**Background**

A builder of machining and handling lines fits about 3,000 feed axes a year with servo motors. The axes run in several shifts amid coolant splash and swarf, and a failed motor stops a line. The builder needs a permanent magnet servo motor with a holding brake and absolute position feedback, for drives that already stand in its cabinets.

**Goals**

- 19.5 N m for good at standstill, 58 N m peak, 3,000 rpm. At full speed 4.1 kW for good and 6.1 kW for minutes.
- Hold 22 N m with the power off; release at 24 V.
- Know its position over 4,096 turns after a power cut.
- Bear a belt pull of 1,200 N in the middle of the shaft end, with 10,000 h of bearing life at full speed.
- The power cable can leave forward, rearward or to either side.
- The position sensor can be changed without drawing the rotor.
- Cost to make: at most 900 euros.

**Constraints**

- Mounting: pilot 110 j6, 3.5 mm high; four 11 mm holes on a 165 mm circle for M10 screws from behind; four M8 threads on a 130 mm circle, on the same diagonals, for belt guards.
- Shaft end: 24 k6 x 50 mm, plain, with an M8 centre hole.
- Room: 460 mm behind the mounting face, 160 mm wide, 150 mm above the axis, without mating plugs.
- Mass: at most 27 kg, since the motor rides on a slide.
- Supply: 300 V bus. Existing cables, up to 30 m long, end in an M44 power plug and a 12-pin M23 feedback plug carrying 8 V.
- IP65, up to 40 °C, no blown air.
- The maker has machining, sheet metal, welding, winding and assembly shops. Its suppliers offer forgings, plastics, castings, profiles, stampings, rubber, electronics, printed parts, heat treatment and coatings.

# The design

**What the axis asks**

19.5 N m at 3,000 rpm is 19.5 x 314 = 6.1 kW; the continuous 4.1 kW is 13 N m at that speed. With 40 °C outside and a rise of 80 K, I design fits and magnets for 120 °C. Z counts rearward from the mounting face.

**Torque in a 160 mm width**

1. *Direct drive.* A 3:1 gear would allow a 6.5 N m motor, but it would have to turn at 9,000 rpm, and gear play would lie between the position sensor and the belt.
2. *Long and slim.* The rotor is 75 across and 170 long. Torque follows diameter squared times length, so half the length needs a rotor of 75 x 1.41 = 106. The 120 stator would then grow to about 170, wider than the room. The long stack fits a 140 frame.
3. *Winding.* There are eighteen slots, six poles and nine coils of nine turns, in star. A phase gives 4.44 x 150 Hz x 27 x 3.95 mWb x 0.97 = 69 V, or about 119 V between phases at 3,000 rpm. That is 0.65 N m an ampere, so 19.5 N m takes 30 A. The 300 V bus can give 300 / 1.41 = 212 V. Twice the turns would halve the current but need about 238 V.
4. *Magnets.* Samarium cobalt arcs, 3 thick, keep their strength at 120 °C, where ordinary neodymium grades fade. At full speed each 22 g magnet pulls with 0.022 x 0.036 x 314² = 78 N on 840 mm² of glue, or 0.1 MPa. A 0.3 glass bandage backs the glue and leaves 0.75 of air.
5. *Cogging.* The pattern of poles is turned 5° from the keyway's line. Turning the rear half of the rotor sheets over offsets the halves by 10°, half a slot, with one sheet shape.

**A frame that carries heat and little weight**

6. *Housing.* An aluminium extrusion is bored and shrunk 0.18 onto the stator. At 80 K aluminium outgrows steel by 120 x 11 x 10⁻⁶ x 80 = 0.11, so 0.07 of grip and a metal heat path remain. A die-cast tube 304.5 long would need 5.3 of draft on the radius at 1°. Cast iron would turn about 4.6 kg into 12 kg and break the mass limit.
7. *Mounting screws.* The housing's corners are hollowed along its whole length. The nearest wall is 12.3 from the screw's axis, and an M10 washer takes 10.
8. *Shields.* Both are gravity die cast in A356 with solid hubs, then turned. Spigots of 122 in close seats centre the rotor. Eight M6 screws hold each.

**Belt pull, heat and a 0.3 mm brake gap**

9. *Front bearing.* The belt pull and half the rotor's weight put 1,200 x 353.5 / 303.5 + 40 = 1,440 N on it. A 6206 (19.5 kN) lasts (19.5 / 1.44)³ million turns, about 14,000 h. A 6205 (14 kN) would last about 5,100 h, too little; it serves at the rear, where the belt adds only 200 N.
10. *Shaft.* C45. At the 24 mm root, 30 N m of bending gives 22 MPa and 58 N m of torsion 21 MPa, together 43 MPa before the notch effect of the 0.8 fillet. Even three times that, 130 MPa, is well under the 250 or so that C45 bears in fatigue. The seal's track is induction hardened and ground.
11. *The rear bearing locates.* Over 303.5 between bearings, frame and shaft part by 303.5 x 11 x 10⁻⁶ x 80 = 0.27. Located in front, the shaft would nearly double the brake's 0.3 gap. So the front bearing floats against a wave spring, and an O-ring in its seat stops creep.
12. *Brake.* A bought permanent magnet brake of 22 N m sits between rotor and rear bearing. Behind the bearing, its 100 mm body would not fit under the 92 mm encoder cover. Its hub is keyed, pressed on and clamped by the lock nut; one shim sets the gap.

**Position sensing that comes off from behind**

13. The bought optical encoder sits last on the shaft, on a 1:10 taper. Its M5 screw passes an M6 thread, in which a longer screw pushes it off. A spring-strip arm stops it turning but gives along the axis.
14. A round board behind it makes 5 V from the cable's 8 V, holds the motor's data and buffers the data lines for 30 m.

**Leads past a turning armature**

15. *Connector box.* Its foot, screws and gasket are square, so the socket can face four ways. A sloping lid opens the box behind the socket, where contacts are clicked in.
16. *Lead bush.* The window for the leads lies right over the brake's armature. A moulded bush has two webs ending 3 above the armature's rim: winding leads pass in front, brake leads behind.
17. *Leads.* Phase and earth leads are 6 mm². Earth has its own screw in the housing. Three thermistor beads in series, one on each phase, trip at 150 °C. The feedback leads have a loose turn, so the cover can be held aside while they are unplugged. No lead moves in service.

**Making 3,000 a year**

- Stator and rotor sheets: 340 of each, over two million a year. One progressive die takes the rotor sheet out of the stator sheet's middle, which saves steel and a second die.
- Housing: extruded, sawn, bored, milled, painted.
- Shields: gravity die cast. Encoder cover, connector box and lid: pressure die cast, with draft and thin walls.
- Shaft and balance rings: turned. Connector base: milled from flat bar.
- Keeper, socket holder and rating plate: laser cut. Lead bush: moulded. Feedback board: etched and assembled in panels.
- Slot liners and gaskets: die cut, but the lid's gasket is laser cut because its webs are narrow. Wedges: sawn from a U profile.
- Bought: bearings, seals, brake, encoder, magnets, sockets, wire and standard parts.

**Assembly**

1. Weld the stator sheets, line the slots, draw coils and wedges in, lace on the thermistors, impregnate.
2. Heat the housing and drop the stator in from the front, against its shoulder.
3. Build the rotor; glue, bandage and balance it.
4. Fit front bearing, brake hub and rear shield with the brake body. Choose the shim; fit rear bearing, keeper and nut. Check the gap in the open.
5. Guide the rotor in from the rear. Fit the front flange and press in the lip seal.
6. Fit bush, earth and brake plug, then base, box, socket and lid.
7. Align the encoder, fit board and cover, rivet the plate on.

To change the encoder, take out four cover screws, unplug the leads and remove the board. Undo the encoder's M5 screw and the arm's two screws, push it off the taper, and align the new one. The rotor stays in.

**Check against the brief**

- 19.5 N m at 30 A, 58 N m at about 95 A (allowing for saturation), 3,000 rpm, 4.1 and 6.1 kW: at 19.5 N m the back EMF of 119 V leaves room under the bus's 212 V. The winding's voltage drop and the heat balance are still to be worked out; torque and heating to be tested.
- Brake, 22 N m at 24 V: the unit's rating just equals the need, only 13% above the standstill torque. It isn't shown at 120 °C: the supplier must confirm it hot, or a stronger brake go in.
- 4,096 turns: met by the encoder. 30 m of cable: to be tested.
- Belt pull and 10,000 h: met by calculation, about 14,000 h; the life of the grease when hot is to be tested.
- Room: met, with 413 of 460 behind the face, 142 of 160 wide, and 133 of 150 above the axis.
- Mass: met by estimate, 23 to 24 kg of 27.
- Pilot 110 x 3.5, four 11 holes on 165, four M8 on 130, shaft end 24 x 50 with M8, M44 and M23 sockets: met in size. The fits j6 and k6 are only noted so far, and must go into the tolerances.
- Four cable directions: foot and seal allow them; the leads are laid out for the forward one, so the others are to be laid out too, and tested.
- Encoder change: met by the steps above.
- IP65 and 40 °C without blown air: to be tested.
- 900 euros: not costed; quotes for the bought parts and the shops' hours must be added up before release. The extruded housing and the shared lamination die serve it.

Weak spots: the slot liners and wedges are plain polyester, a 130 °C class material, while the thermistors trip at 150 °C. Long overloads will age them, so both must change to aramid-faced film before release. The air under the encoder cover may reach 90 °C by estimate, so the board needs parts rated for 125 °C and more.

design.py (build123d, millimetres) builds the pieces and their assembly, and ends with product, the parts list, where each made piece names the folder of its shop programs. Its other words: bodies: what moves as one, the first standing still; joins: how the copies of a body hold; joints: a tree, each at 0 in the pose drawn; cables: drawn only; order: each copy with the way it comes from, and how far; show: about six seconds of the product at work; stands: false if it is held, hung or bolted down; mounted: what a wall, door or bench holds; yearly: how many are made in a year; spec: the ratings, loads, sizes and flows of such a product; drives: what moves each axis; tools: tool points with their payload; tolerances: datums, sizes and fits that matter, by piece. Part 1 of 3:

FILE: design.py
"""Permanent magnet servo motor, 140 flange, 19.5 N m at standstill, 3000 rpm, with holding brake and multiturn encoder.

Pieces on the axis are built with Z running rearward from the mounting face and Y up.
Pieces of the connector are built upright, about the middle of the box's foot, with Y rearward.
"""
from math import cos, degrees, hypot, radians, sin, tan

from build123d import *


# ---- Frame size
FRAME = 140
AXIS_HEIGHT = FRAME / 2
HOUSING_FRONT, HOUSING_REAR = 17.5, 322
STOCK, CAST_DRAFT = 1.5, 2  # machining stock and draft of the two shields
PITCH = {3: 0.5, 4: 0.7, 5: 0.8, 6: 1, 8: 1.25, 20: 1.5, 25: 1.5}
CLEAR = {3: 3.4, 4: 4.5, 5: 5.5, 6: 6.6}
TAP_DRILL = {3: 2.5, 4: 3.3, 5: 4.2, 6: 5, 8: 6.8}
POINT = 140  # angle of the drills' points
LEAD_IN = 0.5

# ---- Front flange: IEC 60072 hole circle FF165, with a 110 j6 pilot
FLANGE_THICK, FLANGE_CORNER, FLANGE_STEP_D, RIM_DRAFT = 15.5, 11.5, 150, 1
PILOT_D, PILOT_HIGH = 110, 3.5
RECESS_MOUTH_D, RECESS_FLOOR_D, RECESS_FLOOR = 104, 99, 7.5
LAND_ARC, LAND_ANGLES = 22, (30, 150, 270)  # lands for the chuck's jaws
MOUNT_CIRCLE, MOUNT_D = 165, 11
MOUNT_SEAT_D = 22  # behind the flange, for M10 screws on ISO 7089 washers
JACK_CIRCLE, JACK_THREAD = 130, 10  # four M8 on the diagonals
TIE_CIRCLE, TIE_ANGLES = 142, [q + a for q in (0, 90, 180, 270) for a in (30, 60)]
TIE_BORE_D, TIE_BORE_DEEP, TIE_THREAD = 14, 10, 16
BLIND_CIRCLE, BLIND_D, BLIND_DEEP, BLIND_ANGLES = 68, 5, 4, (90, 210, 330)
SEAL_D, SEAL_FRONT, SEAL_WIDE, SEAL_BOSS_D = 52, 4, 7, 58
SEAL_FIT, LIP_FIT = 0.2, 0.8  # tight on the diameter
WEB_BACK, RIB_TOP, RIB_WIDE, BOSS_D, BOSS_END = 13.5, 23, 4, 74, 34  # back of the flange
SPIGOT_D, SPIGOT_LONG, SPIGOT_BORE_D, SPIGOT_PLAY = 122, 8, 111, 0.01  # a close register, which centres the rotor in the stator
SEAT_ZONE = 0.035  # the registers, the stator's seat and the bearings' seats have their axes within this diameter
GROOVE_D, GROOVE_FROM, GROOVE_WIDE, CORD = 118, 2, 3.3, 2.5  # for O-rings 118 x 2.5

# ---- Bearings: bore, outside, width, outside of the inner ring
# The rear one locates the shaft, beside brake and encoder. The front one floats, and takes up the 0.3 by which the frame outgrows the shaft at 80 K.
FRONT_BEARING, FRONT_BEARING_AT = (30, 62, 16, 40.2), 17
REAR_BEARING, REAR_BEARING_AT = (25, 52, 15, 33.6), 321
BEARING_FIT, FLOAT_PLAY = 0.01, 0.02  # inner rings on k5, which leaves about 0.01 of the C3 clearance; the front outer ring slides in G6
KEEPER_AT, KEEPER_NIP = REAR_BEARING_AT + REAR_BEARING[2], 0.15  # the outer ring stands proud, so that the keeper clamps it
KEEPER_D, KEEPER_THICK, KEEPER_EAR_D, KEEPER_CIRCLE, KEEPER_ANGLES, KEEPER_THREAD = 62, 3, 11, 66, (90, 210, 330), 10.5
REAR_SHOULDER_D = 46  # shield and keeper bear on the outer ring only
LOCK_NUT, NUT_D, NUT_THICK, RELIEF_D, RELIEF_WIDE = 25, 38, 7, 22.7, 2.5  # DIN 981 KM5, and the undercut of its thread
WAVE_ROOM, WAVE_THICK, WAVES, WAVE_BORE = 3, 0.7, 4, 53
WAVE_AT = FRONT_BEARING_AT - WAVE_ROOM
WAVE_PRELOAD = 0.5  # as drawn; the spring is 5 high when free, and presses with 230 N cold and 200 N hot
SEAT_CORD, SEAT_GROOVE_WIDE, SEAT_GROOVE_DEEP, SEAT_GROOVE_AT = 2, 2.7, 1.6, 27  # an O-ring keeps the floating ring from creeping in the warm seat

# ---- Housing
BAND, FLUTE_WIDE, FLUTE_PITCH, FLUTES = 56, 4, 6, 3
FLUTE_DEEP = 3.5
HOLLOW_AT, HOLLOW_R = BAND / 2 + FLUTES * FLUTE_PITCH, 9
DIE_BORE_D, ENTRY_D, SHRINK_FIT, SHOULDER_LONG = 117, 120.4, 0.18, 5  # the winding heads pass the shoulder by 1.5 and stand in 3 of air; 0.07 of the fit is left when hot
PLATE_LONG, PLATE_HIGH, PLATE_THICK, PLATE_AT, PLATE_UP, RIVET_SPAN = 78, 43, 0.5, 69, 5, 72
RIVET_D, RIVET_RIDGE_D, RIVET_LONG, RIVET_HOLE_DEEP = 2, 2.1, 5, 6  # ISO 8746 grooved drive studs

# ---- Stator: 18 slots, 6 poles, 9 coils in star
# 27 turns a phase in 3.95 mWb a pole give 0.65 N m an ampere: 19.5 N m at 30 A, and 118 V between phases at 3000 rpm.
SHEET, SHEETS, STACK_FRONT = 0.5, 340, 62  # the strip comes with its insulating varnish
STACK = SHEET * SHEETS
STACK_REAR = STACK_FRONT + STACK
STATOR_D, STATOR_BORE, SLOTS, SLOT_MOUTH = 120, 76.5, 18, 2.5
SLOT_TOP, SLOT_BOTTOM, SLOT_TOP_WIDE, SLOT_R = 39.5, 51, 7, 1.25
SLOT_PITCH = 360 / SLOTS
WELD_NOTCHES, WELD_NOTCH_D = 6, 5
LINER_THICK, LINER_TOP, CUFF = 0.25, SLOT_TOP + 0.1, 3  # the liner runs up under the tooth tips
LINER_R, STAGGER, RESIN = 1.6, 0.12, 0.05  # room at each side for the stagger of the welded sheets, and a film of resin under liner and wedge
WEDGE_THICK, WEDGE_R, WEDGE_DEEP = 0.5, 0.8, 4  # the wedge is a U inside the liner, and laps it by 3
COILS, COIL_SPAN, BUNDLE_AT = 9, 3 * SLOT_PITCH, 46
BUNDLE_D = 8.8  # 45 wires of 1.09 over the enamel fill 69% of it; neighbouring end turns leave 0.6 for the phase paper
END_TURN = [(0, 46, 0), (2, 47, 5), (12, 52, 9.5), (19.5, 52, 13.5), (30, 47, 16.5), (40.5, 44.5, 19.5), (51, 43.5, 16.5), (57, 43.5, 8.5), (60, 46, 0)]  # angle, radius, height
PHASES, SENSOR_D, SENSOR_ALONG = 3, 3, (0.48, 0.63)  # a thermistor lies along this share of one rear end turn of each phase

# ---- Rotor
ROTOR_D, BANDAGE_THICK, MAGNET_THICK = 75, 0.3, 3
CORE_D = ROTOR_D - 2 * (BANDAGE_THICK + MAGNET_THICK)
CORE_SEAT_D, CORE_FIT, PIN_HOLE_CIRCLE, PIN_HOLE_D = 36, 0.05, 51, 5
POLES, MAGNET_ROWS, MAGNET_ARC, MAGNET_LONG = 6, 6, 50, 28.2
POLE_PITCH = 360 / POLES
SKEW = SLOT_PITCH / 4  # the poles stand this far off the keyway; the rear half of the sheets is turned over, which offsets it by half a slot, against cogging
POLE_RIB_HIGH, MAGNET_PLAY = 1, 0.1  # punched ribs locate the magnets
RING_D, RING_THICK, RING_FIT = 73, 8, 0.1  # half of the fit is left at 120 C
CORE_KEY, CORE_KEY_SUNK, KEYWAY_PLAY = (160, 10, 8), 5, 0.3  # DIN 6885 A: long, wide, high

# ---- Shaft: end 24 k6 x 50 to DIN 748, with a DIN 332 centre hole M8
END_D, END_LONG, END_THREAD, END_SINK_D = 24, 50, 19, 12
TRACK_D, TRACK_LEAD_D, TRACK_LEAD = 29.8, 27.3, 2.5  # for a DIN 3760 seal of 30; 0.2 under the bearing's seat, so that the ring passes without scoring it
ABUTMENT_D, COLLAR_D, COLLAR_AT, NECK_D = 37, 40, 38, 35
TAPER_D, TAPER_AT, TAPER_LONG, TAPER, TAIL_THREAD, TAIL_SINK_D = 14, 345, 17, 0.1, 13, 8
SHAFT_REAR = TAPER_AT + TAPER_LONG
BRAKE_KEY, BRAKE_KEY_SUNK, BRAKE_KEY_AT = (20, 8, 7), 4, 286  # DIN 6885 A

# ---- Brake: drawn released
BRAKE_D, BRAKE_BORE, BRAKE_LONG, BRAKE_REAR, BRAKE_GAP = 100, 56, 34, 318, 0.3  # the gap moves by 0.01 from cold to hot
BRAKE_CIRCLE, BRAKE_ANGLES, BRAKE_THREAD = 76, (45, 135, 225, 315), 11
BRAKE_FRONT = BRAKE_REAR - BRAKE_LONG
HUB_AT, HUB_D, ARMATURE_THICK, ARMATURE_D, LEAF_THICK = 272, 42, 5, 96, 0.5
HUB_BORE, HUB_FIT = 30, 0.02  # pressed on, and clamped by the lock nut through bearing and shim, so that it has no backlash
SHIM_D, SHIM = 35, 0.5  # DIN 988, in steps of 0.1; it sets the gap, and is chosen through the open bearing seat with the magnet body in place
HUB_END = REAR_BEARING_AT - SHIM
BRAKE_SOCKET, BRAKE_PLUG, PLUG_LATCH = (9.4, 6.4, 7), (7, 4, 14), 0.4  # wide, long, high; on the brake's rim, under the housing's window
ARMATURE_AT = BRAKE_FRONT - BRAKE_GAP - ARMATURE_THICK

# ---- Rear shield
SHIELD_THICK, STEP_D, COVER_AT, SPOT_FACE_D = 6, 137, 334, 12
SHIELD_BACK = HOUSING_REAR + SHIELD_THICK
COVER_PILOT_D, DECK_AT = 90, KEEPER_AT - KEEPER_NIP
FACE_GROOVE_D, FACE_GROOVE_WIDE, FACE_GROOVE_DEEP, FACE_CORD = 104, 2.8, 1.55, 2  # for an O-ring 104 x 2

# ---- Encoder and its board
ENCODER_D, ENCODER_AT, ENCODER_LONG, ENCODER_HUB_D = 58, 346, 38, 20
ENCODER_REAR = ENCODER_AT + ENCODER_LONG
ARM_CIRCLE, ARM_THICK, ARM_THREAD, ARM_RING, ARM_WIDE, SPOKE_WIDE = 78, 0.5, 7, (59, 66), 14, 10
BACK_OFF = 6  # thread in the encoder's shaft; a longer M6 in place of the M5 pushes it off the taper
BOARD_D, BOARD_THICK, BOARD_CIRCLE, BOARD_ANGLES, SPACER_LONG = 54, 1.6, 44, (0, 120, 240), 6
BOARD_AT, BOARD_PLUG_AT = ENCODER_REAR + SPACER_LONG, 13

# ---- Encoder cover and feedback socket
COVER_D, COVER_END, COVER_WALL, DIE_DRAFT = 92, 408, 2.5, 1
COVER_FOOT_D, FOOT_TURNED_D, COVER_FOOT_THICK, COVER_THREAD = 115, 114, 4, 7.5
COVER_CIRCLE, COVER_ANGLES, COVER_RIB_D, CHANNEL_D, CHANNEL_CAP, RIB_DRAFT = 96, (45, 135, 225, 315), 8, 4.6, 5, 0.7
PAD_TILT, PAD_HIGH, PAD_WIDE, PAD_LONG, PAD_AT, PAD_WALL, PAD_HOLE_D = 24, 49.5, 42, 44, 368, 4.5, 28
PAD_END = PAD_AT + PAD_LONG / 2
HOLDER_THICK, HOLDER_R = 4, 2
HOLDER_SCREWS = [(u, v) for u in (-16, 10) for v in (-17, 17)]  # one pair stands in, clear of the cover screw
FEEDBACK_D, FEEDBACK_HIGH, FEEDBACK_THREAD = 23, 16, 20  # M23 x 1 coupling thread
TAIL_LONG, TAIL_FLAT, TAIL_PLAY, SOCKET_NUT = 9, 9, 0.2, (24, 3)  # a flat on the socket's tail clocks it, and a nut holds it from inside
COLLAR_CORD, COLLAR_GROOVE_WIDE, COLLAR_GROOVE_DEEP = 1.5, 1.9, 1.15  # O-ring under the socket's collar
BONDED_SEALS, BONDED_THICK = {3: (3.6, 7.5), 4: (4.1, 7.2)}, 1  # under the screws that pass into the cover

# ---- Power connector
GASKET, GASKET_SET = 1, 0.8  # free and squeezed
BOX_AT = 283
BASE_WIDE, BASE_FRONT, BASE_REAR, BASE_THICK = 70, -37, 38, 10
BASE_SEAT_WIDE, BASE_SEAT_FRONT, BASE_SEAT_DEEP = 75, BASE_FRONT - 0.3, 0.5  # milled flat on the housing, from groove to groove
WINDOW_WIDE, WINDOW_LONG, WINDOW_Y, WINDOW_R = 30, 28, -4, 5.5
BUSH_PLAY, BUSH_WALL, BUSH_RIM, BUSH_RIM_THICK, BUSH_SEAT_DEEP, BUSH_UP, BUSH_DOWN = 0.3, 1.5, 1.5, 1.2, 1.35, 9, 12
FENCE_THICK, FENCE_SPAN, FENCE_UP, FENCE_GAP, FENCE_R = 1.8, 5.8, 1, 3, 0.5  # two webs across the bush, which end this gap above the brake's armature
BASE_SCREWS = [(x, WINDOW_Y + y) for x in (-16, 16) for y in (-19.5, 19.5)]
BASE_BORE_D, BASE_BORE_DEEP, BASE_THREAD = 8, 4.5, 8
EARTH_AT, EARTH_BAY_WIDE, EARTH_BAY_END, EARTH_BAY_R = (-4, 16.3), 19, 21, 3.5  # the earth's screw stands in the housing itself, in a bay of the base
FRAME_GASKET, GROOVE_DEEP, FRAME_GASKET_BAND, GASKET_ROOM = 2, 1.55, 3, 0.8  # squeezed by 0.45, of which sheet and groove may lose 0.25
BASE_GASKET = (53, 62, 6, WINDOW_Y)  # under the base: wide, long, corner radius, middle
FOOT_GASKET = (66.4, 66.4, 20.5, 0)  # under the box, which it seals whichever of the four ways the socket faces
FOOT, FOOT_THICK, FOOT_R, FOOT_SCREW_SPAN = 70, 5, 5, 60
BOX_WIDE, BOX_FRONT, BOX_REAR, BOX_HIGH, BOX_WALL, BOX_FRONT_WALL = 51.5, -35, 23, 52, 3, 5.5
SPLIT_ANGLE, SPLIT_FROM = 38.5, -28
SPLIT_LONG = (BOX_REAR - SPLIT_FROM) / cos(radians(SPLIT_ANGLE))
LID_WIDE, LID_LAND, LID_FLANGE, LID_HIGH, LID_HUMP, LID_BACK_ANGLE, LID_WALL = 51, 1.5, 9, 23, 35, 41, 2.5
LID_NOTCH_WIDE, LID_NOTCH_DEEP = 30, 0.8  # in the middle of its front lip
LID_SCREWS = [(x, 3) for x in (-21.5, 21.5)]
LID_THREAD, LID_BOSS_WIDE, LID_BOSS_IN = 7.5, 9, 18.3
LID_TAB, LID_TAB_AT, LID_TAB_DEEP = (10, 3), -22.2, 2.5  # it dips into the box, and strikes the rear wall if the lid is put on end for end
SOCKET_UP, SOCKET_SQUARE, SOCKET_FLANGE_THICK, SOCKET_SCREW_SPAN, SOCKET_R = 27, 50, 4, 40, 4.5
SOCKET_GASKET = SOCKET_SQUARE - 0.5
SOCKET_THREAD, SOCKET_RIB_IN, SOCKET_RIB_DEEP = 6, 17, 9  # blind, in the box's front corners
SHELL_D, SHELL_BORE, SHELL_LONG, SOCKET_HOLE_D = 44, 41, 19, 38  # M44 coupling thread
POWER_PINS = [(x, y) for x in (-7, 7) for y in (-7, 7)]
SIGNAL_PINS = [(-13.5, 0), (13.5, 0), (0, 0), (0, 13.5), (0, -13.5)]
PIN_CUP_D, PIN_CUP_DEEP = 5, 2.5  # round each small pin
TOOTHED_WASHER = (4.3, 8, 0.5)  # DIN 6798 A, pressed flat
BONDING_WASHER = (3.2, 5.5, 0.45)  # serrated and sprung, pressed flat; they bite through the paint and earth lid and socket
LUG_REACH, LUG_HIGH = 8.5, 7
PIN_TAIL = 17  # behind the socket's flange


# ---------------------------------------------------------------- helpers

def polar(radius, angle):
    return radius * cos(radians(angle)), radius * sin(radians(angle))


def on_circle(diameter, angles):
    return [polar(diameter / 2, a) for a in angles]


def square(span):
    return [(x * span / 2, y * span / 2) for x, y in ((1, 1), (-1, 1), (-1, -1), (1, -1))]


def turn_by(point, angle):
    c, s = polar(1, angle)
    return (point[0] * c - point[1] * s, point[0] * s + point[1] * c, *point[2:])


def slope(angle):
    return tan(radians(angle))


def outline(points, plane=Plane.XY):
    """A sketch through (u, v) or (u, v, corner radius)."""
    if sum(a[0] * b[1] - b[0] * a[1] for a, b in zip(points, points[1:] + points[:1])) < 0:
        points = points[::-1]
    with BuildSketch(plane) as sketch:
        Polygon(*[p[:2] for p in points], align=None)
        for radius in sorted({p[2] for p in points if len(p) > 2}):
            corners = [p for p in points if p[2:] == (radius,)]
            fillet([v for v in sketch.vertices() if any(hypot(v.X - p[0], v.Y - p[1]) < 1e-5 for p in corners)], radius)
    return sketch.sketch


def section(points):
    """Half a section through (radius, z), to be revolved about Z."""
    return outline(points, Plane.XZ)


def ring(bore, outside, start, end):
    return section([(bore / 2, start), (outside / 2, start), (outside / 2, end), (bore / 2, end)])


def drill_depth(size, thread):
    """Full-diameter depth of the core hole under a blind thread."""
    return thread + 2.5 * PITCH[size]


def drilled(diameter, depth):
    """A blind hole along -Z that ends in the drill's point."""
    r = diameter / 2
    with BuildPart() as hole:
        revolve(section([(0, 0), (r, 0), (r, -depth), (0, -depth - r / slope(POINT / 2))]), Axis.Z)
    return hole.part


def tapped(size, thread):
    """A blind tapped hole along -Z, with its mouth chamfered."""
    r, mouth = size / 2, PITCH[size] / 2
    with BuildPart() as hole:
        add(drilled(TAP_DRILL[size], drill_depth(size, thread)))
        revolve(section([(0, 0), (r + mouth, 0), (r, -mouth), (r, -thread), (0, -thread)]), Axis.Z)
    return hole.part


def facing_front(z):
    """A face that looks toward the shaft end; X and Y keep their signs in front_points()."""
    return Plane(origin=(0, 0, z), x_dir=(-1, 0, 0), z_dir=(0, 0, -1))


def front_points(points):
    return [(-x, y) for x, y in points]


def spigot_profile(face, way):
    """A shield's spigot with its O-ring groove, from the face that seats on the housing to its end."""
    r, groove = (SPIGOT_D - SPIGOT_PLAY) / 2, GROOVE_D / 2
    steps = [(r, 0), (r, GROOVE_FROM), (groove, GROOVE_FROM), (groove, GROOVE_FROM + GROOVE_WIDE), (r, GROOVE_FROM + GROOVE_WIDE),
             (r, SPIGOT_LONG - LEAD_IN), (r - LEAD_IN, SPIGOT_LONG)]
    return [(radius, face + way * z) for radius, z in steps]


def housing_outline(fluted):
    """The square with hollowed corners, and on the extrusion three grooves each side of every band."""
    top, floor = FRAME / 2, FRAME / 2 - FLUTE_DEEP
    half = [(HOLLOW_AT, top, 0.7)]
    for k in reversed(range(FLUTES if fluted else 0)):
        inner = BAND / 2 + k * FLUTE_PITCH
        half += [(inner + FLUTE_WIDE, top, 0.7), (inner + FLUTE_WIDE, floor, 1), (inner, floor, 1), (inner, top, 0.7)]
    side = [(HOLLOW_AT, HOLLOW_AT, HOLLOW_R), *half, *[(-x, y, r) for x, y, r in reversed(half)]]
    return [turn_by(p, a) for a in (0, 90, 180, 270) for p in side]


# ---------------------------------------------------------------- frame

def flange_casting():
    """The front flange as it leaves the die, which parts at the housing's seat. The hub is solid, and carries the riser."""
    nose, spigot_end, boss_end = -PILOT_HIGH - STOCK, HOUSING_FRONT + SPIGOT_LONG + STOCK, BOSS_END + STOCK
    pilot, spigot, lean = PILOT_D / 2 + STOCK, SPIGOT_D / 2 + STOCK, slope(CAST_DRAFT)
    with BuildPart() as casting:
        with BuildSketch(Plane.XY.offset(HOUSING_FRONT)) as plate:
            RectangleRounded(FRAME, FRAME, FLANGE_CORNER)
        extrude(amount=-HOUSING_FRONT - STOCK, taper=RIM_DRAFT)
        extrude(plate.sketch, amount=STOCK, taper=RIM_DRAFT)
        revolve(section([(0, nose), (pilot, nose), (pilot + 0.3, 0), (0, 0)]), Axis.Z)
        revolve(section([(0, HOUSING_FRONT), (spigot + 0.5, HOUSING_FRONT), (spigot, spigot_end), (0, spigot_end)]), Axis.Z)
        # dished recess round the seal's boss
        revolve(section([(0, nose), (RECESS_MOUTH_D / 2, nose), (RECESS_FLOOR_D / 2, RECESS_FLOOR, 2), (SEAL_BOSS_D / 2 + 0.7, RECESS_FLOOR, 1.5),
                         (SEAL_BOSS_D / 2 - 0.3, SEAL_FRONT - STOCK), (0, SEAL_FRONT - STOCK)]), Axis.Z, mode=Mode.SUBTRACT)
        land = section([(45, nose), (RECESS_MOUTH_D / 2 + 0.2, nose), (RECESS_MOUTH_D / 2 - 0.3, RECESS_FLOOR, 1.5), (45, RECESS_FLOOR)])
        for angle in LAND_ANGLES:
            revolve(Rot(0, 0, angle - LAND_ARC / 2) * land, Axis.Z, LAND_ARC, mode=Mode.SUBTRACT)
        # pocket, bearing boss and ribs
        revolve(section([(0, WEB_BACK), (SPIGOT_BORE_D / 2 - 0.5, WEB_BACK, 2), (SPIGOT_BORE_D / 2, spigot_end), (0, spigot_end)]), Axis.Z, mode=Mode.SUBTRACT)
        root = BOSS_D / 2 + (boss_end - WEB_BACK) * lean
        revolve(section([(0, WEB_BACK - 1), (root + 3, WEB_BACK - 1), (root + 3, WEB_BACK), (root, WEB_BACK, 2), (BOSS_D / 2, boss_end), (0, boss_end)]), Axis.Z)
        with BuildSketch(Plane.XY.offset(RIB_TOP)):
            with PolarLocations((BOSS_D + SPIGOT_BORE_D) / 4, 6, LAND_ANGLES[0]):
                Rectangle((SPIGOT_BORE_D - BOSS_D) / 2 + 3, RIB_WIDE)
        extrude(amount=WEB_BACK - RIB_TOP, taper=-CAST_DRAFT)
    return casting.part


FLANGE_FRONT_CUT = [(PILOT_D / 2 - LEAD_IN, -PILOT_HIGH), (PILOT_D / 2, -PILOT_HIGH + LEAD_IN), (PILOT_D / 2, 0)]
FLANGE_BACK_CUT = [(FLANGE_STEP_D / 2, FLANGE_THICK), (FLANGE_STEP_D / 2, HOUSING_FRONT), *spigot_profile(HOUSING_FRONT, 1)]
SEAL_BORE = [(SEAL_D / 2 + LEAD_IN, SEAL_FRONT), (SEAL_D / 2, SEAL_FRONT + 1), (SEAL_D / 2, SEAL_FRONT + SEAL_WIDE), (SEAL_D / 2 - 2, SEAL_FRONT + SEAL_WIDE)]
FLOAT_SEAT_R = (FRONT_BEARING[1] + FLOAT_PLAY) / 2
FRONT_BEARING_BORE = [(FLOAT_SEAT_R + LEAD_IN, BOSS_END), (FLOAT_SEAT_R, BOSS_END - LEAD_IN), (FLOAT_SEAT_R, WAVE_AT), (SEAL_D / 2 - 2, WAVE_AT)]
SEAT_GROOVE = (2 * (FLOAT_SEAT_R + SEAT_GROOVE_DEEP), SEAT_GROOVE_AT - SEAT_GROOVE_WIDE / 2, SEAT_GROOVE_AT + SEAT_GROOVE_WIDE / 2)


def make_front_flange():
    before, behind, spigot_end = -PILOT_HIGH - 2 * STOCK, BOSS_END + 2 * STOCK, HOUSING_FRONT + SPIGOT_LONG
    with BuildPart() as flange:
        add(flange_casting())
        # turned faces, pilot, spigot and bores
        revolve(section([(50, before), (50, -PILOT_HIGH), *FLANGE_FRONT_CUT, (FRAME, 0), (FRAME, before)]), Axis.Z, mode=Mode.SUBTRACT)
        revolve(section([(FRAME, FLANGE_THICK), *FLANGE_BACK_CUT, (53, spigot_end), (53, behind), (FRAME, behind)]), Axis.Z, mode=Mode.SUBTRACT)
        revolve(section([(0, 0), (32, 0), (32, SEAL_FRONT), *SEAL_BORE, *FRONT_BEARING_BORE[::-1], (48, BOSS_END), (48, behind), (0, behind)]), Axis.Z, mode=Mode.SUBTRACT)
        revolve(ring(FRONT_BEARING[1], *SEAT_GROOVE), Axis.Z, mode=Mode.SUBTRACT)
        with Locations(facing_front(0)):
            with PolarLocations(MOUNT_CIRCLE / 2, 4, 45):
                Hole(MOUNT_D / 2)
            with PolarLocations(JACK_CIRCLE / 2, 4, 45):
                add(tapped(8, JACK_THREAD), mode=Mode.SUBTRACT)
            with Locations(*on_circle(TIE_CIRCLE, TIE_ANGLES)):
                CounterBoreHole(CLEAR[6] / 2, TIE_BORE_D / 2, TIE_BORE_DEEP)
        with Locations(facing_front(RECESS_FLOOR)):
            with Locations(*front_points(on_circle(BLIND_CIRCLE, BLIND_ANGLES))):
                add(drilled(BLIND_D, BLIND_DEEP), mode=Mode.SUBTRACT)
        with BuildSketch(Plane.XY.offset(FLANGE_THICK)):
            with PolarLocations(MOUNT_CIRCLE / 2, 4, 45):
                Circle(MOUNT_SEAT_D / 2)
        extrude(amount=SPIGOT_LONG, mode=Mode.SUBTRACT)
    return flange.part


def spigot_seat(face, way):
    """The housing's seat for a shield, with a lead-in for the O-ring."""
    return [(SPIGOT_D / 2 + 0.8, face), (SPIGOT_D / 2, face + way * 1.8), (SPIGOT_D / 2, face + way * (SPIGOT_LONG + 1)), (ENTRY_D / 2, face + way * (SPIGOT_LONG + 2))]


STATOR_SEAT_R = (STATOR_D - SHRINK_FIT) / 2
HOUSING_FRONT_BORE = [*spigot_seat(HOUSING_FRONT, 1), (ENTRY_D / 2, STACK_FRONT - 3), (STATOR_SEAT_R, STACK_FRONT - 2),
                      (STATOR_SEAT_R, STACK_REAR), (DIE_BORE_D / 2, STACK_REAR)]
HOUSING_REAR_BORE = [*spigot_seat(HOUSING_REAR, -1), (ENTRY_D / 2, STACK_REAR + SHOULDER_LONG + 2), (DIE_BORE_D / 2, STACK_REAR + SHOULDER_LONG)]
HOUSING_TOP = Plane(origin=(0, FRAME / 2 - BASE_SEAT_DEEP, BOX_AT), x_dir=(-1, 0, 0), z_dir=(0, 1, 0))
PLATE_SEAT = Plane(origin=(-FRAME / 2, PLATE_UP, PLATE_AT), x_dir=(0, 0, 1), z_dir=(-1, 0, 0))
RIVETS = [(-RIVET_SPAN / 2, 0), (RIVET_SPAN / 2, 0)]


def make_housing():
    with BuildPart() as housing:
        extrude(outline(housing_outline(True), Plane.XY.offset(HOUSING_FRONT)), HOUSING_REAR - HOUSING_FRONT)
        revolve(section([(0, HOUSING_FRONT), *HOUSING_FRONT_BORE, *HOUSING_REAR_BORE[::-1], (0, HOUSING_REAR)]), Axis.Z, mode=Mode.SUBTRACT)
        with Locations(facing_front(HOUSING_FRONT), Plane.XY.offset(HOUSING_REAR)):
            with Locations(*on_circle(TIE_CIRCLE, TIE_ANGLES)):
                add(tapped(6, TIE_THREAD), mode=Mode.SUBTRACT)
        with BuildSketch(HOUSING_TOP):  # seat for the connector's base
            with Locations((0, BASE_SEAT_FRONT)):
                Rectangle(BASE_SEAT_WIDE, FRAME, align=(Align.CENTER, Align.MIN))
        extrude(amount=2 * BASE_SEAT_DEEP, mode=Mode.SUBTRACT)
        with BuildSketch(HOUSING_TOP):  # window for the leads
            with Locations((0, WINDOW_Y)):
                RectangleRounded(WINDOW_WIDE, WINDOW_LONG, WINDOW_R)
        extrude(amount=-20, mode=Mode.SUBTRACT)
        with Locations(HOUSING_TOP):
            with Locations(*BASE_SCREWS):
                add(tapped(4, BASE_THREAD), mode=Mode.SUBTRACT)
            with Locations(EARTH_AT):
                Hole(4 / 2, 20)
        with Locations(PLATE_SEAT):
            with Locations(*RIVETS):
                add(drilled(RIVET_D, RIVET_HOLE_DEEP), mode=Mode.SUBTRACT)
    return housing.part


def shield_casting():
    """The rear shield as it leaves the die, which parts at the housing's seat. The hub is solid, and carries the riser."""
    nose, floor = HOUSING_REAR - SPIGOT_LONG - STOCK, BRAKE_REAR - STOCK
    spigot, pilot = (d / 2 + STOCK for d in (SPIGOT_D, COVER_PILOT_D))
    seat = BRAKE_D / 2 - STOCK
    with BuildPart() as casting:
        plate = outline(housing_outline(False), Plane.XY.offset(HOUSING_REAR))
        extrude(plate, SHIELD_THICK + STOCK, taper=RIM_DRAFT)
        extrude(plate, -STOCK, taper=RIM_DRAFT)
        revolve(section([(0, nose), (spigot, nose), (spigot + 0.5, HOUSING_REAR), (0, HOUSING_REAR)]), Axis.Z)
        revolve(section([(0, SHIELD_BACK), (STEP_D / 2, SHIELD_BACK), (STEP_D / 2 - 0.3, COVER_AT + STOCK), (pilot + 0.2, COVER_AT + STOCK), (pilot, DECK_AT + STOCK),
                         (0, DECK_AT + STOCK)]), Axis.Z)
        revolve(section([(0, nose), (seat, nose), (seat - 0.3, floor, 1), (0, floor)]), Axis.Z, mode=Mode.SUBTRACT)
    return casting.part


SHIELD_BACK_CUT = [(COVER_PILOT_D / 2 - 0.05 - LEAD_IN, DECK_AT), (COVER_PILOT_D / 2 - 0.05, DECK_AT - LEAD_IN), (COVER_PILOT_D / 2 - 0.05, COVER_AT),
                   (STEP_D / 2 - 1, COVER_AT), (STEP_D / 2, COVER_AT - 1), (STEP_D / 2, SHIELD_BACK)]
BRAKE_SEAT = [(BRAKE_D / 2 + LEAD_IN, HOUSING_REAR - SPIGOT_LONG), (BRAKE_D / 2, HOUSING_REAR - SPIGOT_LONG + LEAD_IN), (BRAKE_D / 2, BRAKE_REAR), (REAR_SHOULDER_D / 2, BRAKE_REAR)]
REAR_BEARING_BORE = [(REAR_BEARING[1] / 2 + LEAD_IN, DECK_AT), (REAR_BEARING[1] / 2, DECK_AT - LEAD_IN), (REAR_BEARING[1] / 2, REAR_BEARING_AT), (REAR_SHOULDER_D / 2, REAR_BEARING_AT)]
KEEPER_SCREWS = on_circle(KEEPER_CIRCLE, KEEPER_ANGLES)
ARM_SCREWS = on_circle(ARM_CIRCLE, (0, 180))


def make_rear_shield():
    before, behind = HOUSING_REAR - SPIGOT_LONG - 2 * STOCK, DECK_AT + 2 * STOCK
    with BuildPart() as shield:
        add(shield_casting())
        # turned all over but for the rim
        revolve(section([(0, before), (FRAME, before), (FRAME, HOUSING_REAR), *spigot_profile(HOUSING_REAR, -1), *BRAKE_SEAT, *REAR_BEARING_BORE[::-1], *SHIELD_BACK_CUT,
                         (FRAME, SHIELD_BACK), (FRAME, behind), (0, behind)]), Axis.Z, mode=Mode.SUBTRACT)
        revolve(ring(FACE_GROOVE_D, FACE_GROOVE_D + 2 * FACE_GROOVE_WIDE, COVER_AT - FACE_GROOVE_DEEP, COVER_AT), Axis.Z, mode=Mode.SUBTRACT)
        with Locations(Plane.XY.offset(COVER_AT)):
            with Locations(*on_circle(TIE_CIRCLE, TIE_ANGLES)):
                CounterBoreHole(CLEAR[6] / 2, SPOT_FACE_D / 2, COVER_AT - SHIELD_BACK)
            with Locations(*on_circle(COVER_CIRCLE, COVER_ANGLES)):
                add(tapped(4, COVER_THREAD), mode=Mode.SUBTRACT)
        with Locations(Plane.XY.offset(DECK_AT)):
            with Locations(*on_circle(BRAKE_CIRCLE, BRAKE_ANGLES)):
                Hole(CLEAR[5] / 2)
            with Locations(*ARM_SCREWS):
                add(tapped(3, ARM_THREAD), mode=Mode.SUBTRACT)
            with Locations(*KEEPER_SCREWS):
                add(tapped(4, KEEPER_THREAD), mode=Mode.SUBTRACT)
    return shield.part


def make_keeper():
    """Locks the rear bearing's outer ring"""
    with BuildPart() as keeper:
        with BuildSketch() as plate:
            Circle(KEEPER_D / 2)
            with Locations(*KEEPER_SCREWS):
                Circle(KEEPER_EAR_D / 2)
            fillet([v for v in plate.vertices() if abs(hypot(v.X, v.Y) - KEEPER_D / 2) < 1e-4 and min(hypot(v.X - x, v.Y - y) for x, y in KEEPER_SCREWS) < KEEPER_EAR_D], 3)
            Circle(REAR_SHOULDER_D / 2, mode=Mode.SUBTRACT)
            with Locations(*KEEPER_SCREWS):
                Circle(CLEAR[4] / 2, mode=Mode.SUBTRACT)
        extrude(amount=KEEPER_THICK)
    return keeper.part


def make_rating_plate():
    with BuildPart() as plate:
        with BuildSketch():
            RectangleRounded(PLATE_LONG, PLATE_HIGH, 1.5)
            with Locations(*RIVETS):
                Circle(RIVET_D / 2 + 0.1, mode=Mode.SUBTRACT)
        extrude(amount=PLATE_THICK)
    return plate.part


# ---------------------------------------------------------------- stator

def slot_half_width(x):
    """The slot widens so that the teeth stay parallel."""
    return SLOT_TOP_WIDE / 2 + (x - SLOT_TOP) * slope(SLOT_PITCH / 2)


def slot_outline():
    half = [(STATOR_BORE / 2 - 1, SLOT_MOUTH / 2), (SLOT_TOP, SLOT_MOUTH / 2), (SLOT_TOP, SLOT_TOP_WIDE / 2), (SLOT_BOTTOM, slot_half_width(SLOT_BOTTOM), SLOT_R)]
    return half + [(x, -y, *r) for x, y, *r in reversed(half)]


def slot_room(inset, top):
    """What the liner takes of the slot from top outward, less inset at its walls."""
    side, bottom = (STAGGER + inset) / cos(radians(SLOT_PITCH / 2)), SLOT_BOTTOM - RESIN - inset
    half = [(top, slot_half_width(top) - side), (bottom, slot_half_width(bottom) - side, LINER_R - inset)]
    return half + [(x, -y, *r) for x, y, *r in reversed(half)]


def make_stator_sheet():
    slot = outline(slot_outline())
    with BuildPart() as sheet:
        with BuildSketch():
            Circle(STATOR_D / 2)
            Circle(STATOR_BORE / 2, mode=Mode.SUBTRACT)
            with PolarLocations(0, SLOTS):
                add(slot, mode=Mode.SUBTRACT)
            with PolarLocations(STATOR_D / 2, WELD_NOTCHES, SLOT_PITCH / 2):  # the stack's welds lie in these
                Circle(WELD_NOTCH_D / 2, mode=Mode.SUBTRACT)
        extrude(amount=SHEET)
    return sheet.part


def make_slot_liner():
    with BuildPart() as liner:
        extrude(outline(slot_room(0, LINER_TOP), Plane.XY.offset(-CUFF)), STACK + 2 * CUFF)
        extrude(outline(slot_room(LINER_THICK, LINER_TOP), Plane.XY.offset(-CUFF)), STACK + 2 * CUFF, mode=Mode.SUBTRACT)
    return liner.part


def wedge_room(inset):
    """What the wedge takes of the liner's mouth, less inset at its back and legs."""
    side, back, end = (STAGGER + LINER_THICK + RESIN + inset) / cos(radians(SLOT_PITCH / 2)), SLOT_TOP + RESIN + inset, SLOT_TOP + WEDGE_DEEP
    half = [(back, slot_half_width(back) - side, WEDGE_R - inset), (end, slot_half_width(end) - side)]
    return half + [(x, -y, *r) for x, y, *r in reversed(half)]


def make_slot_wedge():
    with BuildPart() as wedge:
        extrude(outline(wedge_room(0), Plane.XY.offset(-CUFF)), STACK + 2 * CUFF)
        extrude(outline(wedge_room(WEDGE_THICK), Plane.XY.offset(-CUFF)), STACK + 2 * CUFF, mode=Mode.SUBTRACT)
    return wedge.part


def end_turn_path(start, way):
    with BuildLine() as path:
        Spline(*[(*polar(radius, angle), start + way * high) for angle, radius, high in END_TURN], tangents=((0, 0, way), (0, 0, -way)), tangent_scalars=(1, 1))
    return path.edge()


def end_turn(start, way):
    with BuildPart() as bundle:
        with BuildSketch(Plane(origin=(BUNDLE_AT, 0, start), z_dir=(0, 0, way))):
            Circle(BUNDLE_D / 2)
        sweep(path=end_turn_path(start, way))
    return bundle.part


def make_coil():
    """One coil of the lap winding: two sides in their slots, and an end turn at each end that passes outside one neighbour and over the next."""
    out, mouth, floor = CUFF + 1, wedge_room(WEDGE_THICK), slot_room(LINER_THICK, SLOT_TOP + WEDGE_DEEP)
    side = outline([*mouth[:2], *floor, *mouth[2:]], Plane.XY.offset(-out))
    with BuildPart() as coil:
        for angle in (0, COIL_SPAN):
            extrude(Rot(0, 0, angle) * side, STACK + 2 * out)
        add([end_turn(-CUFF, -1), end_turn(STACK + CUFF, 1)])
    return coil.part


# ---------------------------------------------------------------- rotor

FRONT_SEAT_D, HUB_SEAT_D, REAR_SEAT_D = FRONT_BEARING[0] + BEARING_FIT, HUB_BORE + HUB_FIT, REAR_BEARING[0] + BEARING_FIT
RELIEF_AT = KEEPER_AT - 1  # seats end and undercut starts inside their rings, so that the nut clamps


def shaft_profile():
    """From the tip to the tail, as (radius, z)."""
    end, track, front, abut, collar, seat, neck, hub, rear, nut, taper = (d / 2 for d in (
        END_D, TRACK_D, FRONT_SEAT_D, ABUTMENT_D, COLLAR_D, CORE_SEAT_D, NECK_D, HUB_SEAT_D, REAR_SEAT_D, LOCK_NUT, TAPER_D))
    step, shoulder, seat_from, seat_to, c = FRONT_BEARING_AT - 1, FRONT_BEARING_AT + FRONT_BEARING[2], STACK_FRONT - RING_THICK, STACK_REAR + RING_THICK + 1, LEAD_IN
    return [(end - 1, -END_LONG), (end, -END_LONG + 1), (end, 0, 0.8), (TRACK_LEAD_D / 2, 0), (track, TRACK_LEAD), (track, step - 1), (front, step), (front, shoulder),
            (abut - c, shoulder), (abut, shoulder + c), (abut, COLLAR_AT), (collar, COLLAR_AT + collar - abut), (collar, seat_from), (seat, seat_from), (seat, seat_to),
            (neck, seat_to + 2), (neck, HUB_AT), (hub, HUB_AT), (hub, HUB_END - 2), (hub - c, HUB_END - c), (rear, HUB_END - c), (rear, RELIEF_AT),
            (nut, RELIEF_AT), (nut, TAPER_AT - 1), (nut - 1, TAPER_AT), (taper, TAPER_AT),
            (taper - (TAPER_LONG - c) * TAPER / 2, SHAFT_REAR - c), (taper - TAPER_LONG * TAPER / 2 - c, SHAFT_REAR)]


BRAKE_KEY_SEAT = Plane(origin=(0, HUB_BORE / 2 - BRAKE_KEY_SUNK, BRAKE_KEY_AT), x_dir=(0, 0, 1), z_dir=(0, 1, 0))
CORE_KEY_SEAT = Plane(origin=(0, CORE_SEAT_D / 2 - CORE_KEY_SUNK, STACK_FRONT + STACK / 2), x_dir=(0, 0, 1), z_dir=(0, 1, 0))


def make_shaft():
    with BuildPart() as shaft:
        revolve(section([(0, -END_LONG), *shaft_profile(), (0, SHAFT_REAR)]), Axis.Z)
        revolve(ring(RELIEF_D, COLLAR_D, RELIEF_AT, RELIEF_AT + RELIEF_WIDE), Axis.Z, mode=Mode.SUBTRACT)
        for face, size, thread, sink in ((facing_front(-END_LONG), 8, END_THREAD, END_SINK_D), (Plane.XY.offset(SHAFT_REAR), 5, TAIL_THREAD, TAIL_SINK_D)):
            with Locations(face):
                add(tapped(size, thread), mode=Mode.SUBTRACT)
                Cone(0, sink / 2, sink / 2 / slope(30), align=(Align.CENTER, Align.CENTER, Align.MAX), mode=Mode.SUBTRACT)
        with Locations(BRAKE_KEY_SEAT):
            add(parallel_key(*BRAKE_KEY), mode=Mode.SUBTRACT)
        with Locations(CORE_KEY_SEAT):
            add(parallel_key(*CORE_KEY), mode=Mode.SUBTRACT)
    return shaft.part


def core_keyway():
    half, top = CORE_KEY[1] / 2 + 0.03, CORE_KEY_SEAT.origin.Y + CORE_KEY[2] + KEYWAY_PLAY
    return [(half, CORE_KEY_SEAT.origin.Y), (half, top, KEYWAY_PLAY), (-half, top, KEYWAY_PLAY), (-half, CORE_KEY_SEAT.origin.Y)]


def pole_ribs():
    """The corners of the rib behind each pole: up one flank and down the other."""
    r, play = CORE_D / 2, degrees(MAGNET_PLAY / (CORE_D / 2))
    start, end = MAGNET_ARC / 2 + play, POLE_PITCH - MAGNET_ARC / 2 - play
    rib = [polar(r, start), (*polar(r + POLE_RIB_HIGH, start), 0.3), (*polar(r + POLE_RIB_HIGH, end), 0.3), polar(r, end)]
    return [[turn_by(p, SKEW + k * POLE_PITCH) for p in rib] for k in range(POLES)]


PIN_HOLES = on_circle(PIN_HOLE_CIRCLE, [SKEW + k * POLE_PITCH for k in range(POLES)])


def make_rotor_sheet():
    """Centred by its press fit and driven by the key"""
    keyway, ribs = outline(core_keyway()), [outline(rib) for rib in pole_ribs()]
    with BuildPart() as sheet:
        with BuildSketch():
            Circle(CORE_D / 2)
            add(ribs)
            Circle((CORE_SEAT_D - CORE_FIT) / 2, mode=Mode.SUBTRACT)
            add(keyway, mode=Mode.SUBTRACT)
            with Locations(*PIN_HOLES):
                Circle(PIN_HOLE_D / 2, mode=Mode.SUBTRACT)
        extrude(amount=SHEET)
    return sheet.part


def make_balance_ring():
    """Holds the rotor's sheets together, and is drilled for balance"""
    with BuildPart() as part:
        revolve(ring(CORE_SEAT_D - RING_FIT, RING_D, 0, RING_THICK), Axis.Z)
        chamfer(part.edges().filter_by(GeomType.CIRCLE), LEAD_IN)
    return part.part


def make_magnet():
    """Bought in two kinds, with the north or the south pole outward, which lie by turns"""
    with BuildPart() as magnet:
        revolve(ring(CORE_D, CORE_D + 2 * MAGNET_THICK, 0, MAGNET_LONG), Axis.Z, MAGNET_ARC)
    return magnet.part


def make_bandage():
    with BuildPart() as bandage:
        revolve(ring(ROTOR_D - 2 * BANDAGE_THICK, ROTOR_D, 0, STACK), Axis.Z)
    return bandage.part


# ---------------------------------------------------------------- encoder cover

PAD_FACE = Plane(origin=(*polar(PAD_HIGH, 90 - PAD_TILT), PAD_AT), x_dir=(*polar(1, -PAD_TILT), 0), z_dir=(*polar(1, 90 - PAD_TILT), 0))
PAD_CUT_FROM = PAD_AT - PAD_LONG / 2 - 2
DIE_STOCK = 0.5


def cover_room():
    """What the die's core leaves free: the cup, a channel for each long screw, and the hollow under the pad."""
    start, floor = COVER_AT - DIE_STOCK, COVER_END - COVER_WALL
    inner = COVER_D / 2 - COVER_WALL
    with BuildPart() as room:
        revolve(section([(0, start), (inner + (floor - start) * slope(DIE_DRAFT), start), (inner, floor, 1.5), (0, floor)]), Axis.Z)
        with BuildSketch(Plane.XY.offset(COVER_END - CHANNEL_CAP)):
            with PolarLocations(COVER_CIRCLE / 2 - 4, len(COVER_ANGLES), COVER_ANGLES[0]):
                SlotCenterToCenter(8, CHANNEL_D)
        extrude(amount=start - COVER_END + CHANNEL_CAP, taper=-RIB_DRAFT)
        with BuildSketch(Plane.XY.offset(PAD_END - COVER_WALL).rotated((0, 0, -PAD_TILT))):
            with Locations((0, PAD_HIGH - PAD_WALL - 10.5)):
                RectangleRounded(PAD_WIDE - 2 * COVER_WALL, 20, 1)
        extrude(amount=start - PAD_END + COVER_WALL, taper=-DIE_DRAFT)
    return room.part


def cover_body():
    """The outside, as the die's cavity forms it."""
    start, foot = COVER_AT - DIE_STOCK, COVER_AT + COVER_FOOT_THICK
    with BuildPart() as casting:
        revolve(section([(0, start), (COVER_FOOT_D / 2, start), (COVER_FOOT_D / 2 - 0.2, foot, 1), (COVER_D / 2 + (COVER_END - foot) * slope(DIE_DRAFT), foot, 1.5),
                         (COVER_D / 2, COVER_END, 2), (0, COVER_END)]), Axis.Z)
        with BuildSketch(Plane.XY.offset(COVER_END)):
            with PolarLocations(COVER_CIRCLE / 2 - 3, len(COVER_ANGLES), COVER_ANGLES[0]):
                SlotCenterToCenter(6, COVER_RIB_D)
        extrude(amount=foot - 1 - COVER_END, taper=-RIB_DRAFT)
        with BuildSketch(Plane.XY.offset(PAD_END).rotated((0, 0, -PAD_TILT))):
            with Locations((0, PAD_HIGH + 0.2 - 10)):
                RectangleRounded(PAD_WIDE, 20, 1)
        extrude(amount=foot - 1 - PAD_END, taper=-DIE_DRAFT)
    return casting.part


COVER_BORE = [(COVER_PILOT_D / 2 + LEAD_IN, COVER_AT), (COVER_PILOT_D / 2, COVER_AT + LEAD_IN), (COVER_PILOT_D / 2, DECK_AT + 1), (COVER_PILOT_D / 2 - 1, DECK_AT + 2)]


def make_encoder_cover():
    with BuildPart() as cover:
        add(cover_body())
        add(cover_room(), mode=Mode.SUBTRACT)
        revolve(ring(FOOT_TURNED_D, FRAME, COVER_AT - 2, COVER_AT + COVER_FOOT_THICK + 1), Axis.Z, mode=Mode.SUBTRACT)
        revolve(section([(0, COVER_AT - 2), (FRAME, COVER_AT - 2), (FRAME, COVER_AT), *COVER_BORE, (0, DECK_AT + 2)]), Axis.Z, mode=Mode.SUBTRACT)
        with Locations(Plane.XY.offset(COVER_END)):
            with Locations(*on_circle(COVER_CIRCLE, COVER_ANGLES)):
                Hole(CLEAR[4] / 2, CHANNEL_CAP + 1)
        with BuildSketch(PAD_FACE):  # the holder's seat is milled flat
            Rectangle(PAD_WIDE + 10, 2 * (PAD_AT - PAD_CUT_FROM))
        extrude(amount=3, mode=Mode.SUBTRACT)
        with Locations(PAD_FACE):
            Hole(PAD_HOLE_D / 2, PAD_WALL + 4)
            with Locations(*HOLDER_SCREWS):
                Hole(3 / 2, PAD_WALL + 2)
    return cover.part


def holder_plate(thickness, hole):
    with BuildPart() as plate:
        with BuildSketch():
            RectangleRounded(PAD_WIDE, PAD_LONG, HOLDER_R)
            add(hole, mode=Mode.SUBTRACT)
            with Locations(*HOLDER_SCREWS):
                Circle(CLEAR[3] / 2, mode=Mode.SUBTRACT)
        extrude(amount=thickness)
    return plate.part


def make_socket_holder():
    """Its hole has a flat, which keeps the feedback socket from turning"""
    with BuildSketch() as hole:
        Circle(FEEDBACK_THREAD / 2 + TAIL_PLAY)
        split(bisect_by=Plane.YZ.offset(TAIL_FLAT + TAIL_PLAY), keep=Keep.BOTTOM)
    return holder_plate(HOLDER_THICK, hole.sketch)


def make_holder_gasket():
    with BuildSketch() as hole:
        Circle(PAD_HOLE_D / 2)
    return holder_plate(GASKET, hole.sketch)

def make_feedback_board():
    """Carries the motor's data memory and the encoder's 5 V supply"""
    with BuildPart() as board:
        with BuildSketch():
            Circle(BOARD_D / 2)
            with Locations(*on_circle(BOARD_CIRCLE, BOARD_ANGLES)):
                Circle(1.6, mode=Mode.SUBTRACT)
        extrude(amount=BOARD_THICK)
    return board.part


# ---------------------------------------------------------------- power connector

SPLIT = Plane(origin=(0, (SPLIT_FROM + BOX_REAR) / 2, BOX_HIGH - SPLIT_LONG / 2 * sin(radians(SPLIT_ANGLE))), x_dir=(1, 0, 0), z_dir=(0, *polar(1, 90 - SPLIT_ANGLE)))
SOCKET_SEAT = Plane(origin=(0, BOX_FRONT, SOCKET_UP), x_dir=(1, 0, 0), z_dir=(0, -1, 0))
OPENING_FROM = SPLIT_FROM + 5


def make_connector_base():
    with BuildPart() as base:
        with BuildSketch():
            with Locations((0, (BASE_FRONT + BASE_REAR) / 2)):
                Rectangle(BASE_WIDE, BASE_REAR - BASE_FRONT)
            with Locations((0, WINDOW_Y)):
                RectangleRounded(WINDOW_WIDE, WINDOW_LONG, WINDOW_R, mode=Mode.SUBTRACT)
            with Locations((0, EARTH_BAY_END)):
                RectangleRounded(EARTH_BAY_WIDE, EARTH_BAY_END, EARTH_BAY_R, align=(Align.CENTER, Align.MAX), mode=Mode.SUBTRACT)
        extrude(amount=BASE_THICK)
        for frame, floor in ((BASE_GASKET, 0), (FOOT_GASKET, BASE_THICK - GROOVE_DEEP)):  # grooves for the gaskets
            extrude(gasket_frame(frame, GASKET_ROOM, Plane.XY.offset(floor)), GROOVE_DEEP, mode=Mode.SUBTRACT)
        extrude(window(BUSH_RIM), BUSH_SEAT_DEEP, mode=Mode.SUBTRACT)  # seat for the bush's rim
        with Locations(Plane.XY.offset(BASE_THICK)):
            with Locations(*BASE_SCREWS):
                CounterBoreHole(CLEAR[4] / 2, BASE_BORE_D / 2, BASE_BORE_DEEP)
            with Locations(*square(FOOT_SCREW_SPAN)):
                Hole(4 / 2)
    return base.part


def window(grow):
    with BuildSketch() as sketch:
        with Locations((0, WINDOW_Y)):
            RectangleRounded(WINDOW_WIDE + 2 * grow, WINDOW_LONG + 2 * grow, WINDOW_R + grow)
    return sketch.sketch


def lead_fence():
    """A web from wall to wall of the bush, which hangs down toward the armature's rim"""
    with BuildPart() as fence:
        for reach in (FENCE_UP, ARMATURE_D / 2 + FENCE_GAP - HOUSING_TOP.origin.Y):
            with BuildSketch():
                Rectangle(WINDOW_WIDE - 2 * BUSH_PLAY, FENCE_THICK)
            extrude(amount=reach, taper=RIB_DRAFT)
        levels = fence.edges().filter_by(Axis.X).group_by(Axis.Z)
        fillet(levels[0] + levels[-1], FENCE_R)
    return fence.part


def make_lead_bush():
    """Keeps the leads off the edges of housing and base, between which its rim lies.
    Its fences keep them off the turning armature: those of the winding pass in front, and the brake's behind"""
    with BuildPart() as bush:
        extrude(window(BUSH_RIM - BUSH_PLAY), BUSH_RIM_THICK)
        for reach in (BUSH_UP, -BUSH_DOWN):
            extrude(window(-BUSH_PLAY), reach, taper=RIB_DRAFT)
            extrude(window(-BUSH_PLAY - BUSH_WALL), reach, taper=-RIB_DRAFT, mode=Mode.SUBTRACT)
        ends = bush.faces().filter_by(Plane.XY).sort_by(Axis.Z)
        fillet([edge for face in (ends[0], ends[-1]) for edge in face.inner_wires()[0].edges()], 0.8)
        with Locations((0, WINDOW_Y)):
            with GridLocations(0, FENCE_SPAN, 1, 2):
                add(lead_fence())
    return bush.part


def gasket_frame(frame, room=0, plane=Plane.XY):
    wide, long, radius, middle = frame
    with BuildSketch(plane) as sketch:
        with Locations((0, middle)):
            RectangleRounded(wide + 2 * room, long + 2 * room, radius + room)
            inset = FRAME_GASKET_BAND + room
            RectangleRounded(wide - 2 * inset, long - 2 * inset, radius - inset, mode=Mode.SUBTRACT)
    return sketch.sketch


def make_base_gasket():
    with BuildPart() as gasket:
        extrude(gasket_frame(BASE_GASKET), FRAME_GASKET)
    return gasket.part


def make_foot_gasket():
    with BuildPart() as gasket:
        extrude(gasket_frame(FOOT_GASKET), FRAME_GASKET)
    return gasket.part


def box_room():
    """What the die's core leaves free in the box; it rises through the lid's opening."""
    half, front, rear = BOX_WIDE / 2 - BOX_WALL, BOX_FRONT + BOX_FRONT_WALL, BOX_REAR - BOX_WALL
    rib_y = SPLIT.from_local_coords((*LID_SCREWS[0], -LID_THREAD / 2)).Y
    with BuildPart() as room:
        extrude(outline([(half, front, 1.5), (half, rear, 2.5), (-half, rear, 2.5), (-half, front, 1.5)]), BOX_HIGH + 1, taper=DIE_DRAFT)
        with BuildSketch():  # ribs for the lid's screws
            with Locations((-half, rib_y), (half, rib_y)):
                RectangleRounded(2 * (half - LID_BOSS_IN - 0.6), LID_BOSS_WIDE + 3, 2.5)
            with Locations((-half, front), (half, front)):  # and for the socket's
                RectangleRounded(2 * (half - SOCKET_RIB_IN), 2 * (SOCKET_RIB_DEEP - BOX_FRONT_WALL), 1.5)
        extrude(amount=BOX_HIGH + 1, taper=-DIE_DRAFT, mode=Mode.SUBTRACT)
        roof = [(BOX_FRONT, BOX_HIGH - BOX_WALL), (OPENING_FROM, BOX_HIGH - BOX_WALL - 0.2, 1), (OPENING_FROM + 0.4, BOX_HIGH + 2), (BOX_FRONT, BOX_HIGH + 2)]
        extrude(outline(roof, Plane.YZ), BOX_WIDE, both=True, mode=Mode.SUBTRACT)
        split(bisect_by=SPLIT, keep=Keep.BOTTOM)
    return room.part


def socket_hole():
    """Formed by the die's slide."""
    with BuildPart() as hole:
        with BuildSketch(SOCKET_SEAT):
            Circle(SOCKET_HOLE_D / 2)
        extrude(amount=-SOCKET_RIB_DEEP - 1.5, taper=3)
    return hole.part


def box_body():
    """The outside, as the die's cavity and slide form it."""
    half = BOX_WIDE / 2
    with BuildPart() as box:
        extrude(outline([(half, BOX_FRONT - 3), (half, BOX_REAR, 4), (-half, BOX_REAR, 4), (-half, BOX_FRONT - 3)]), BOX_HIGH, taper=DIE_DRAFT)
        split(bisect_by=SPLIT, keep=Keep.BOTTOM)
        fillet(box.edges().filter_by(Axis.Y).group_by(Axis.Z)[-1], 4)
        with BuildSketch():  # room for the front screws' washers
            with Locations(*square(FOOT_SCREW_SPAN)[2:]):
                Circle(4.7)
        extrude(amount=BOX_HIGH, taper=-DIE_DRAFT, mode=Mode.SUBTRACT)
        with BuildSketch(Plane.XY.offset(BOX_HIGH)):  # two shallow pockets behind the socket's flange
            with Locations((-11.5, BOX_FRONT + 3.3), (11.5, BOX_FRONT + 3.3)):
                RectangleRounded(17, 3.4, 0.8)
        extrude(amount=-1.2, taper=8, mode=Mode.SUBTRACT)
        with BuildSketch():
            RectangleRounded(FOOT, FOOT, FOOT_R)
        extrude(amount=FOOT_THICK, taper=1.5)
        split(bisect_by=SOCKET_SEAT, keep=Keep.BOTTOM)
    return box.part


def make_connector_box():
    with BuildPart() as box:
        add(box_body())
        add(box_room(), mode=Mode.SUBTRACT)
        add(socket_hole(), mode=Mode.SUBTRACT)
        with Locations(Plane.XY.offset(FOOT_THICK)):
            with Locations(*square(FOOT_SCREW_SPAN)):
                Hole(CLEAR[4] / 2, FOOT_THICK)
        with Locations(SOCKET_SEAT):
            with Locations(*square(SOCKET_SCREW_SPAN)):
                add(tapped(3, SOCKET_THREAD), mode=Mode.SUBTRACT)
        with Locations(SPLIT):
            with Locations(*LID_SCREWS):
                add(tapped(3, LID_THREAD), mode=Mode.SUBTRACT)
    return box.part


def lid_block(wide, high, inset=0):
    """A block under the lid's two slopes, with drafted sides and rounded edges; with inset, the room inside it."""
    half, rise = SPLIT_LONG / 2, high - LID_LAND
    front, back = -half + inset / sin(radians(SPLIT_ANGLE)), half - inset / sin(radians(LID_BACK_ANGLE))
    start, end = (-half + 6.5, half - 4.5) if inset else (-half, half)
    radius = 1 if inset else 2
    profile = [(start - 0.15, -3), (start + 0.1, LID_LAND + max(start - front, 0) * slope(SPLIT_ANGLE), radius + 0.3), (front + rise / slope(SPLIT_ANGLE), high, radius + 1),
               (back - rise / slope(LID_BACK_ANGLE), high, radius + 1), (end - 0.1, LID_LAND + max(back - end, 0) * slope(LID_BACK_ANGLE), radius + 0.3), (end + 0.15, -3)]
    with BuildPart() as block:
        extrude(outline(profile, Plane.YZ), wide, both=True)
        with BuildSketch():
            Rectangle(wide, 2 * SPLIT_LONG)
        extrude(amount=high + 1, taper=2, mode=Mode.INTERSECT)
        sides = block.faces().sort_by(Axis.X)
        fillet([e for face in (sides[0], sides[-1]) for e in face.edges() if e.center().Z > 0.01], radius)
    return block.part


def lid_room():
    with BuildPart() as room:
        add(lid_block(LID_WIDE - 2 * BOX_WALL, LID_FLANGE - LID_WALL, LID_WALL))
        with BuildSketch():  # bosses under the screws
            with Locations(*[(x * 1.15, y) for x, y in LID_SCREWS]):
                RectangleRounded(2 * (1.15 * LID_SCREWS[1][0] - LID_BOSS_IN), LID_BOSS_WIDE - 2, 3)
        extrude(amount=LID_FLANGE, taper=-3, mode=Mode.SUBTRACT)
        add(lid_block(LID_HUMP - 2 * LID_WALL, LID_HIGH - LID_WALL, LID_WALL))
    return room.part


def lid_tab():
    """It hangs from the front slope, and ends in that wall"""
    with BuildPart() as tab:
        with BuildSketch(Plane.XY.offset(-LID_TAB_DEEP)):
            with Locations((0, LID_TAB_AT)):
                RectangleRounded(*LID_TAB, 1)
        extrude(amount=LID_HIGH, taper=-3)
        split(bisect_by=Plane(origin=(0, (LID_WALL / 2) / sin(radians(SPLIT_ANGLE)) - SPLIT_LONG / 2, LID_LAND), z_dir=(0, *polar(1, 90 + SPLIT_ANGLE))), keep=Keep.BOTTOM)
    return tab.part


def lid_body():
    with BuildPart() as lid:
        add(lid_block(LID_WIDE, LID_FLANGE))
        add(lid_block(LID_HUMP, LID_HIGH))
        with BuildSketch(Plane.XY.offset(LID_LAND / 2)):
            with Locations((0, -SPLIT_LONG / 2)):
                RectangleRounded(LID_NOTCH_WIDE, 2 * LID_NOTCH_DEEP, 0.5)
        extrude(amount=LID_FLANGE, taper=-3, mode=Mode.SUBTRACT)
    return lid.part
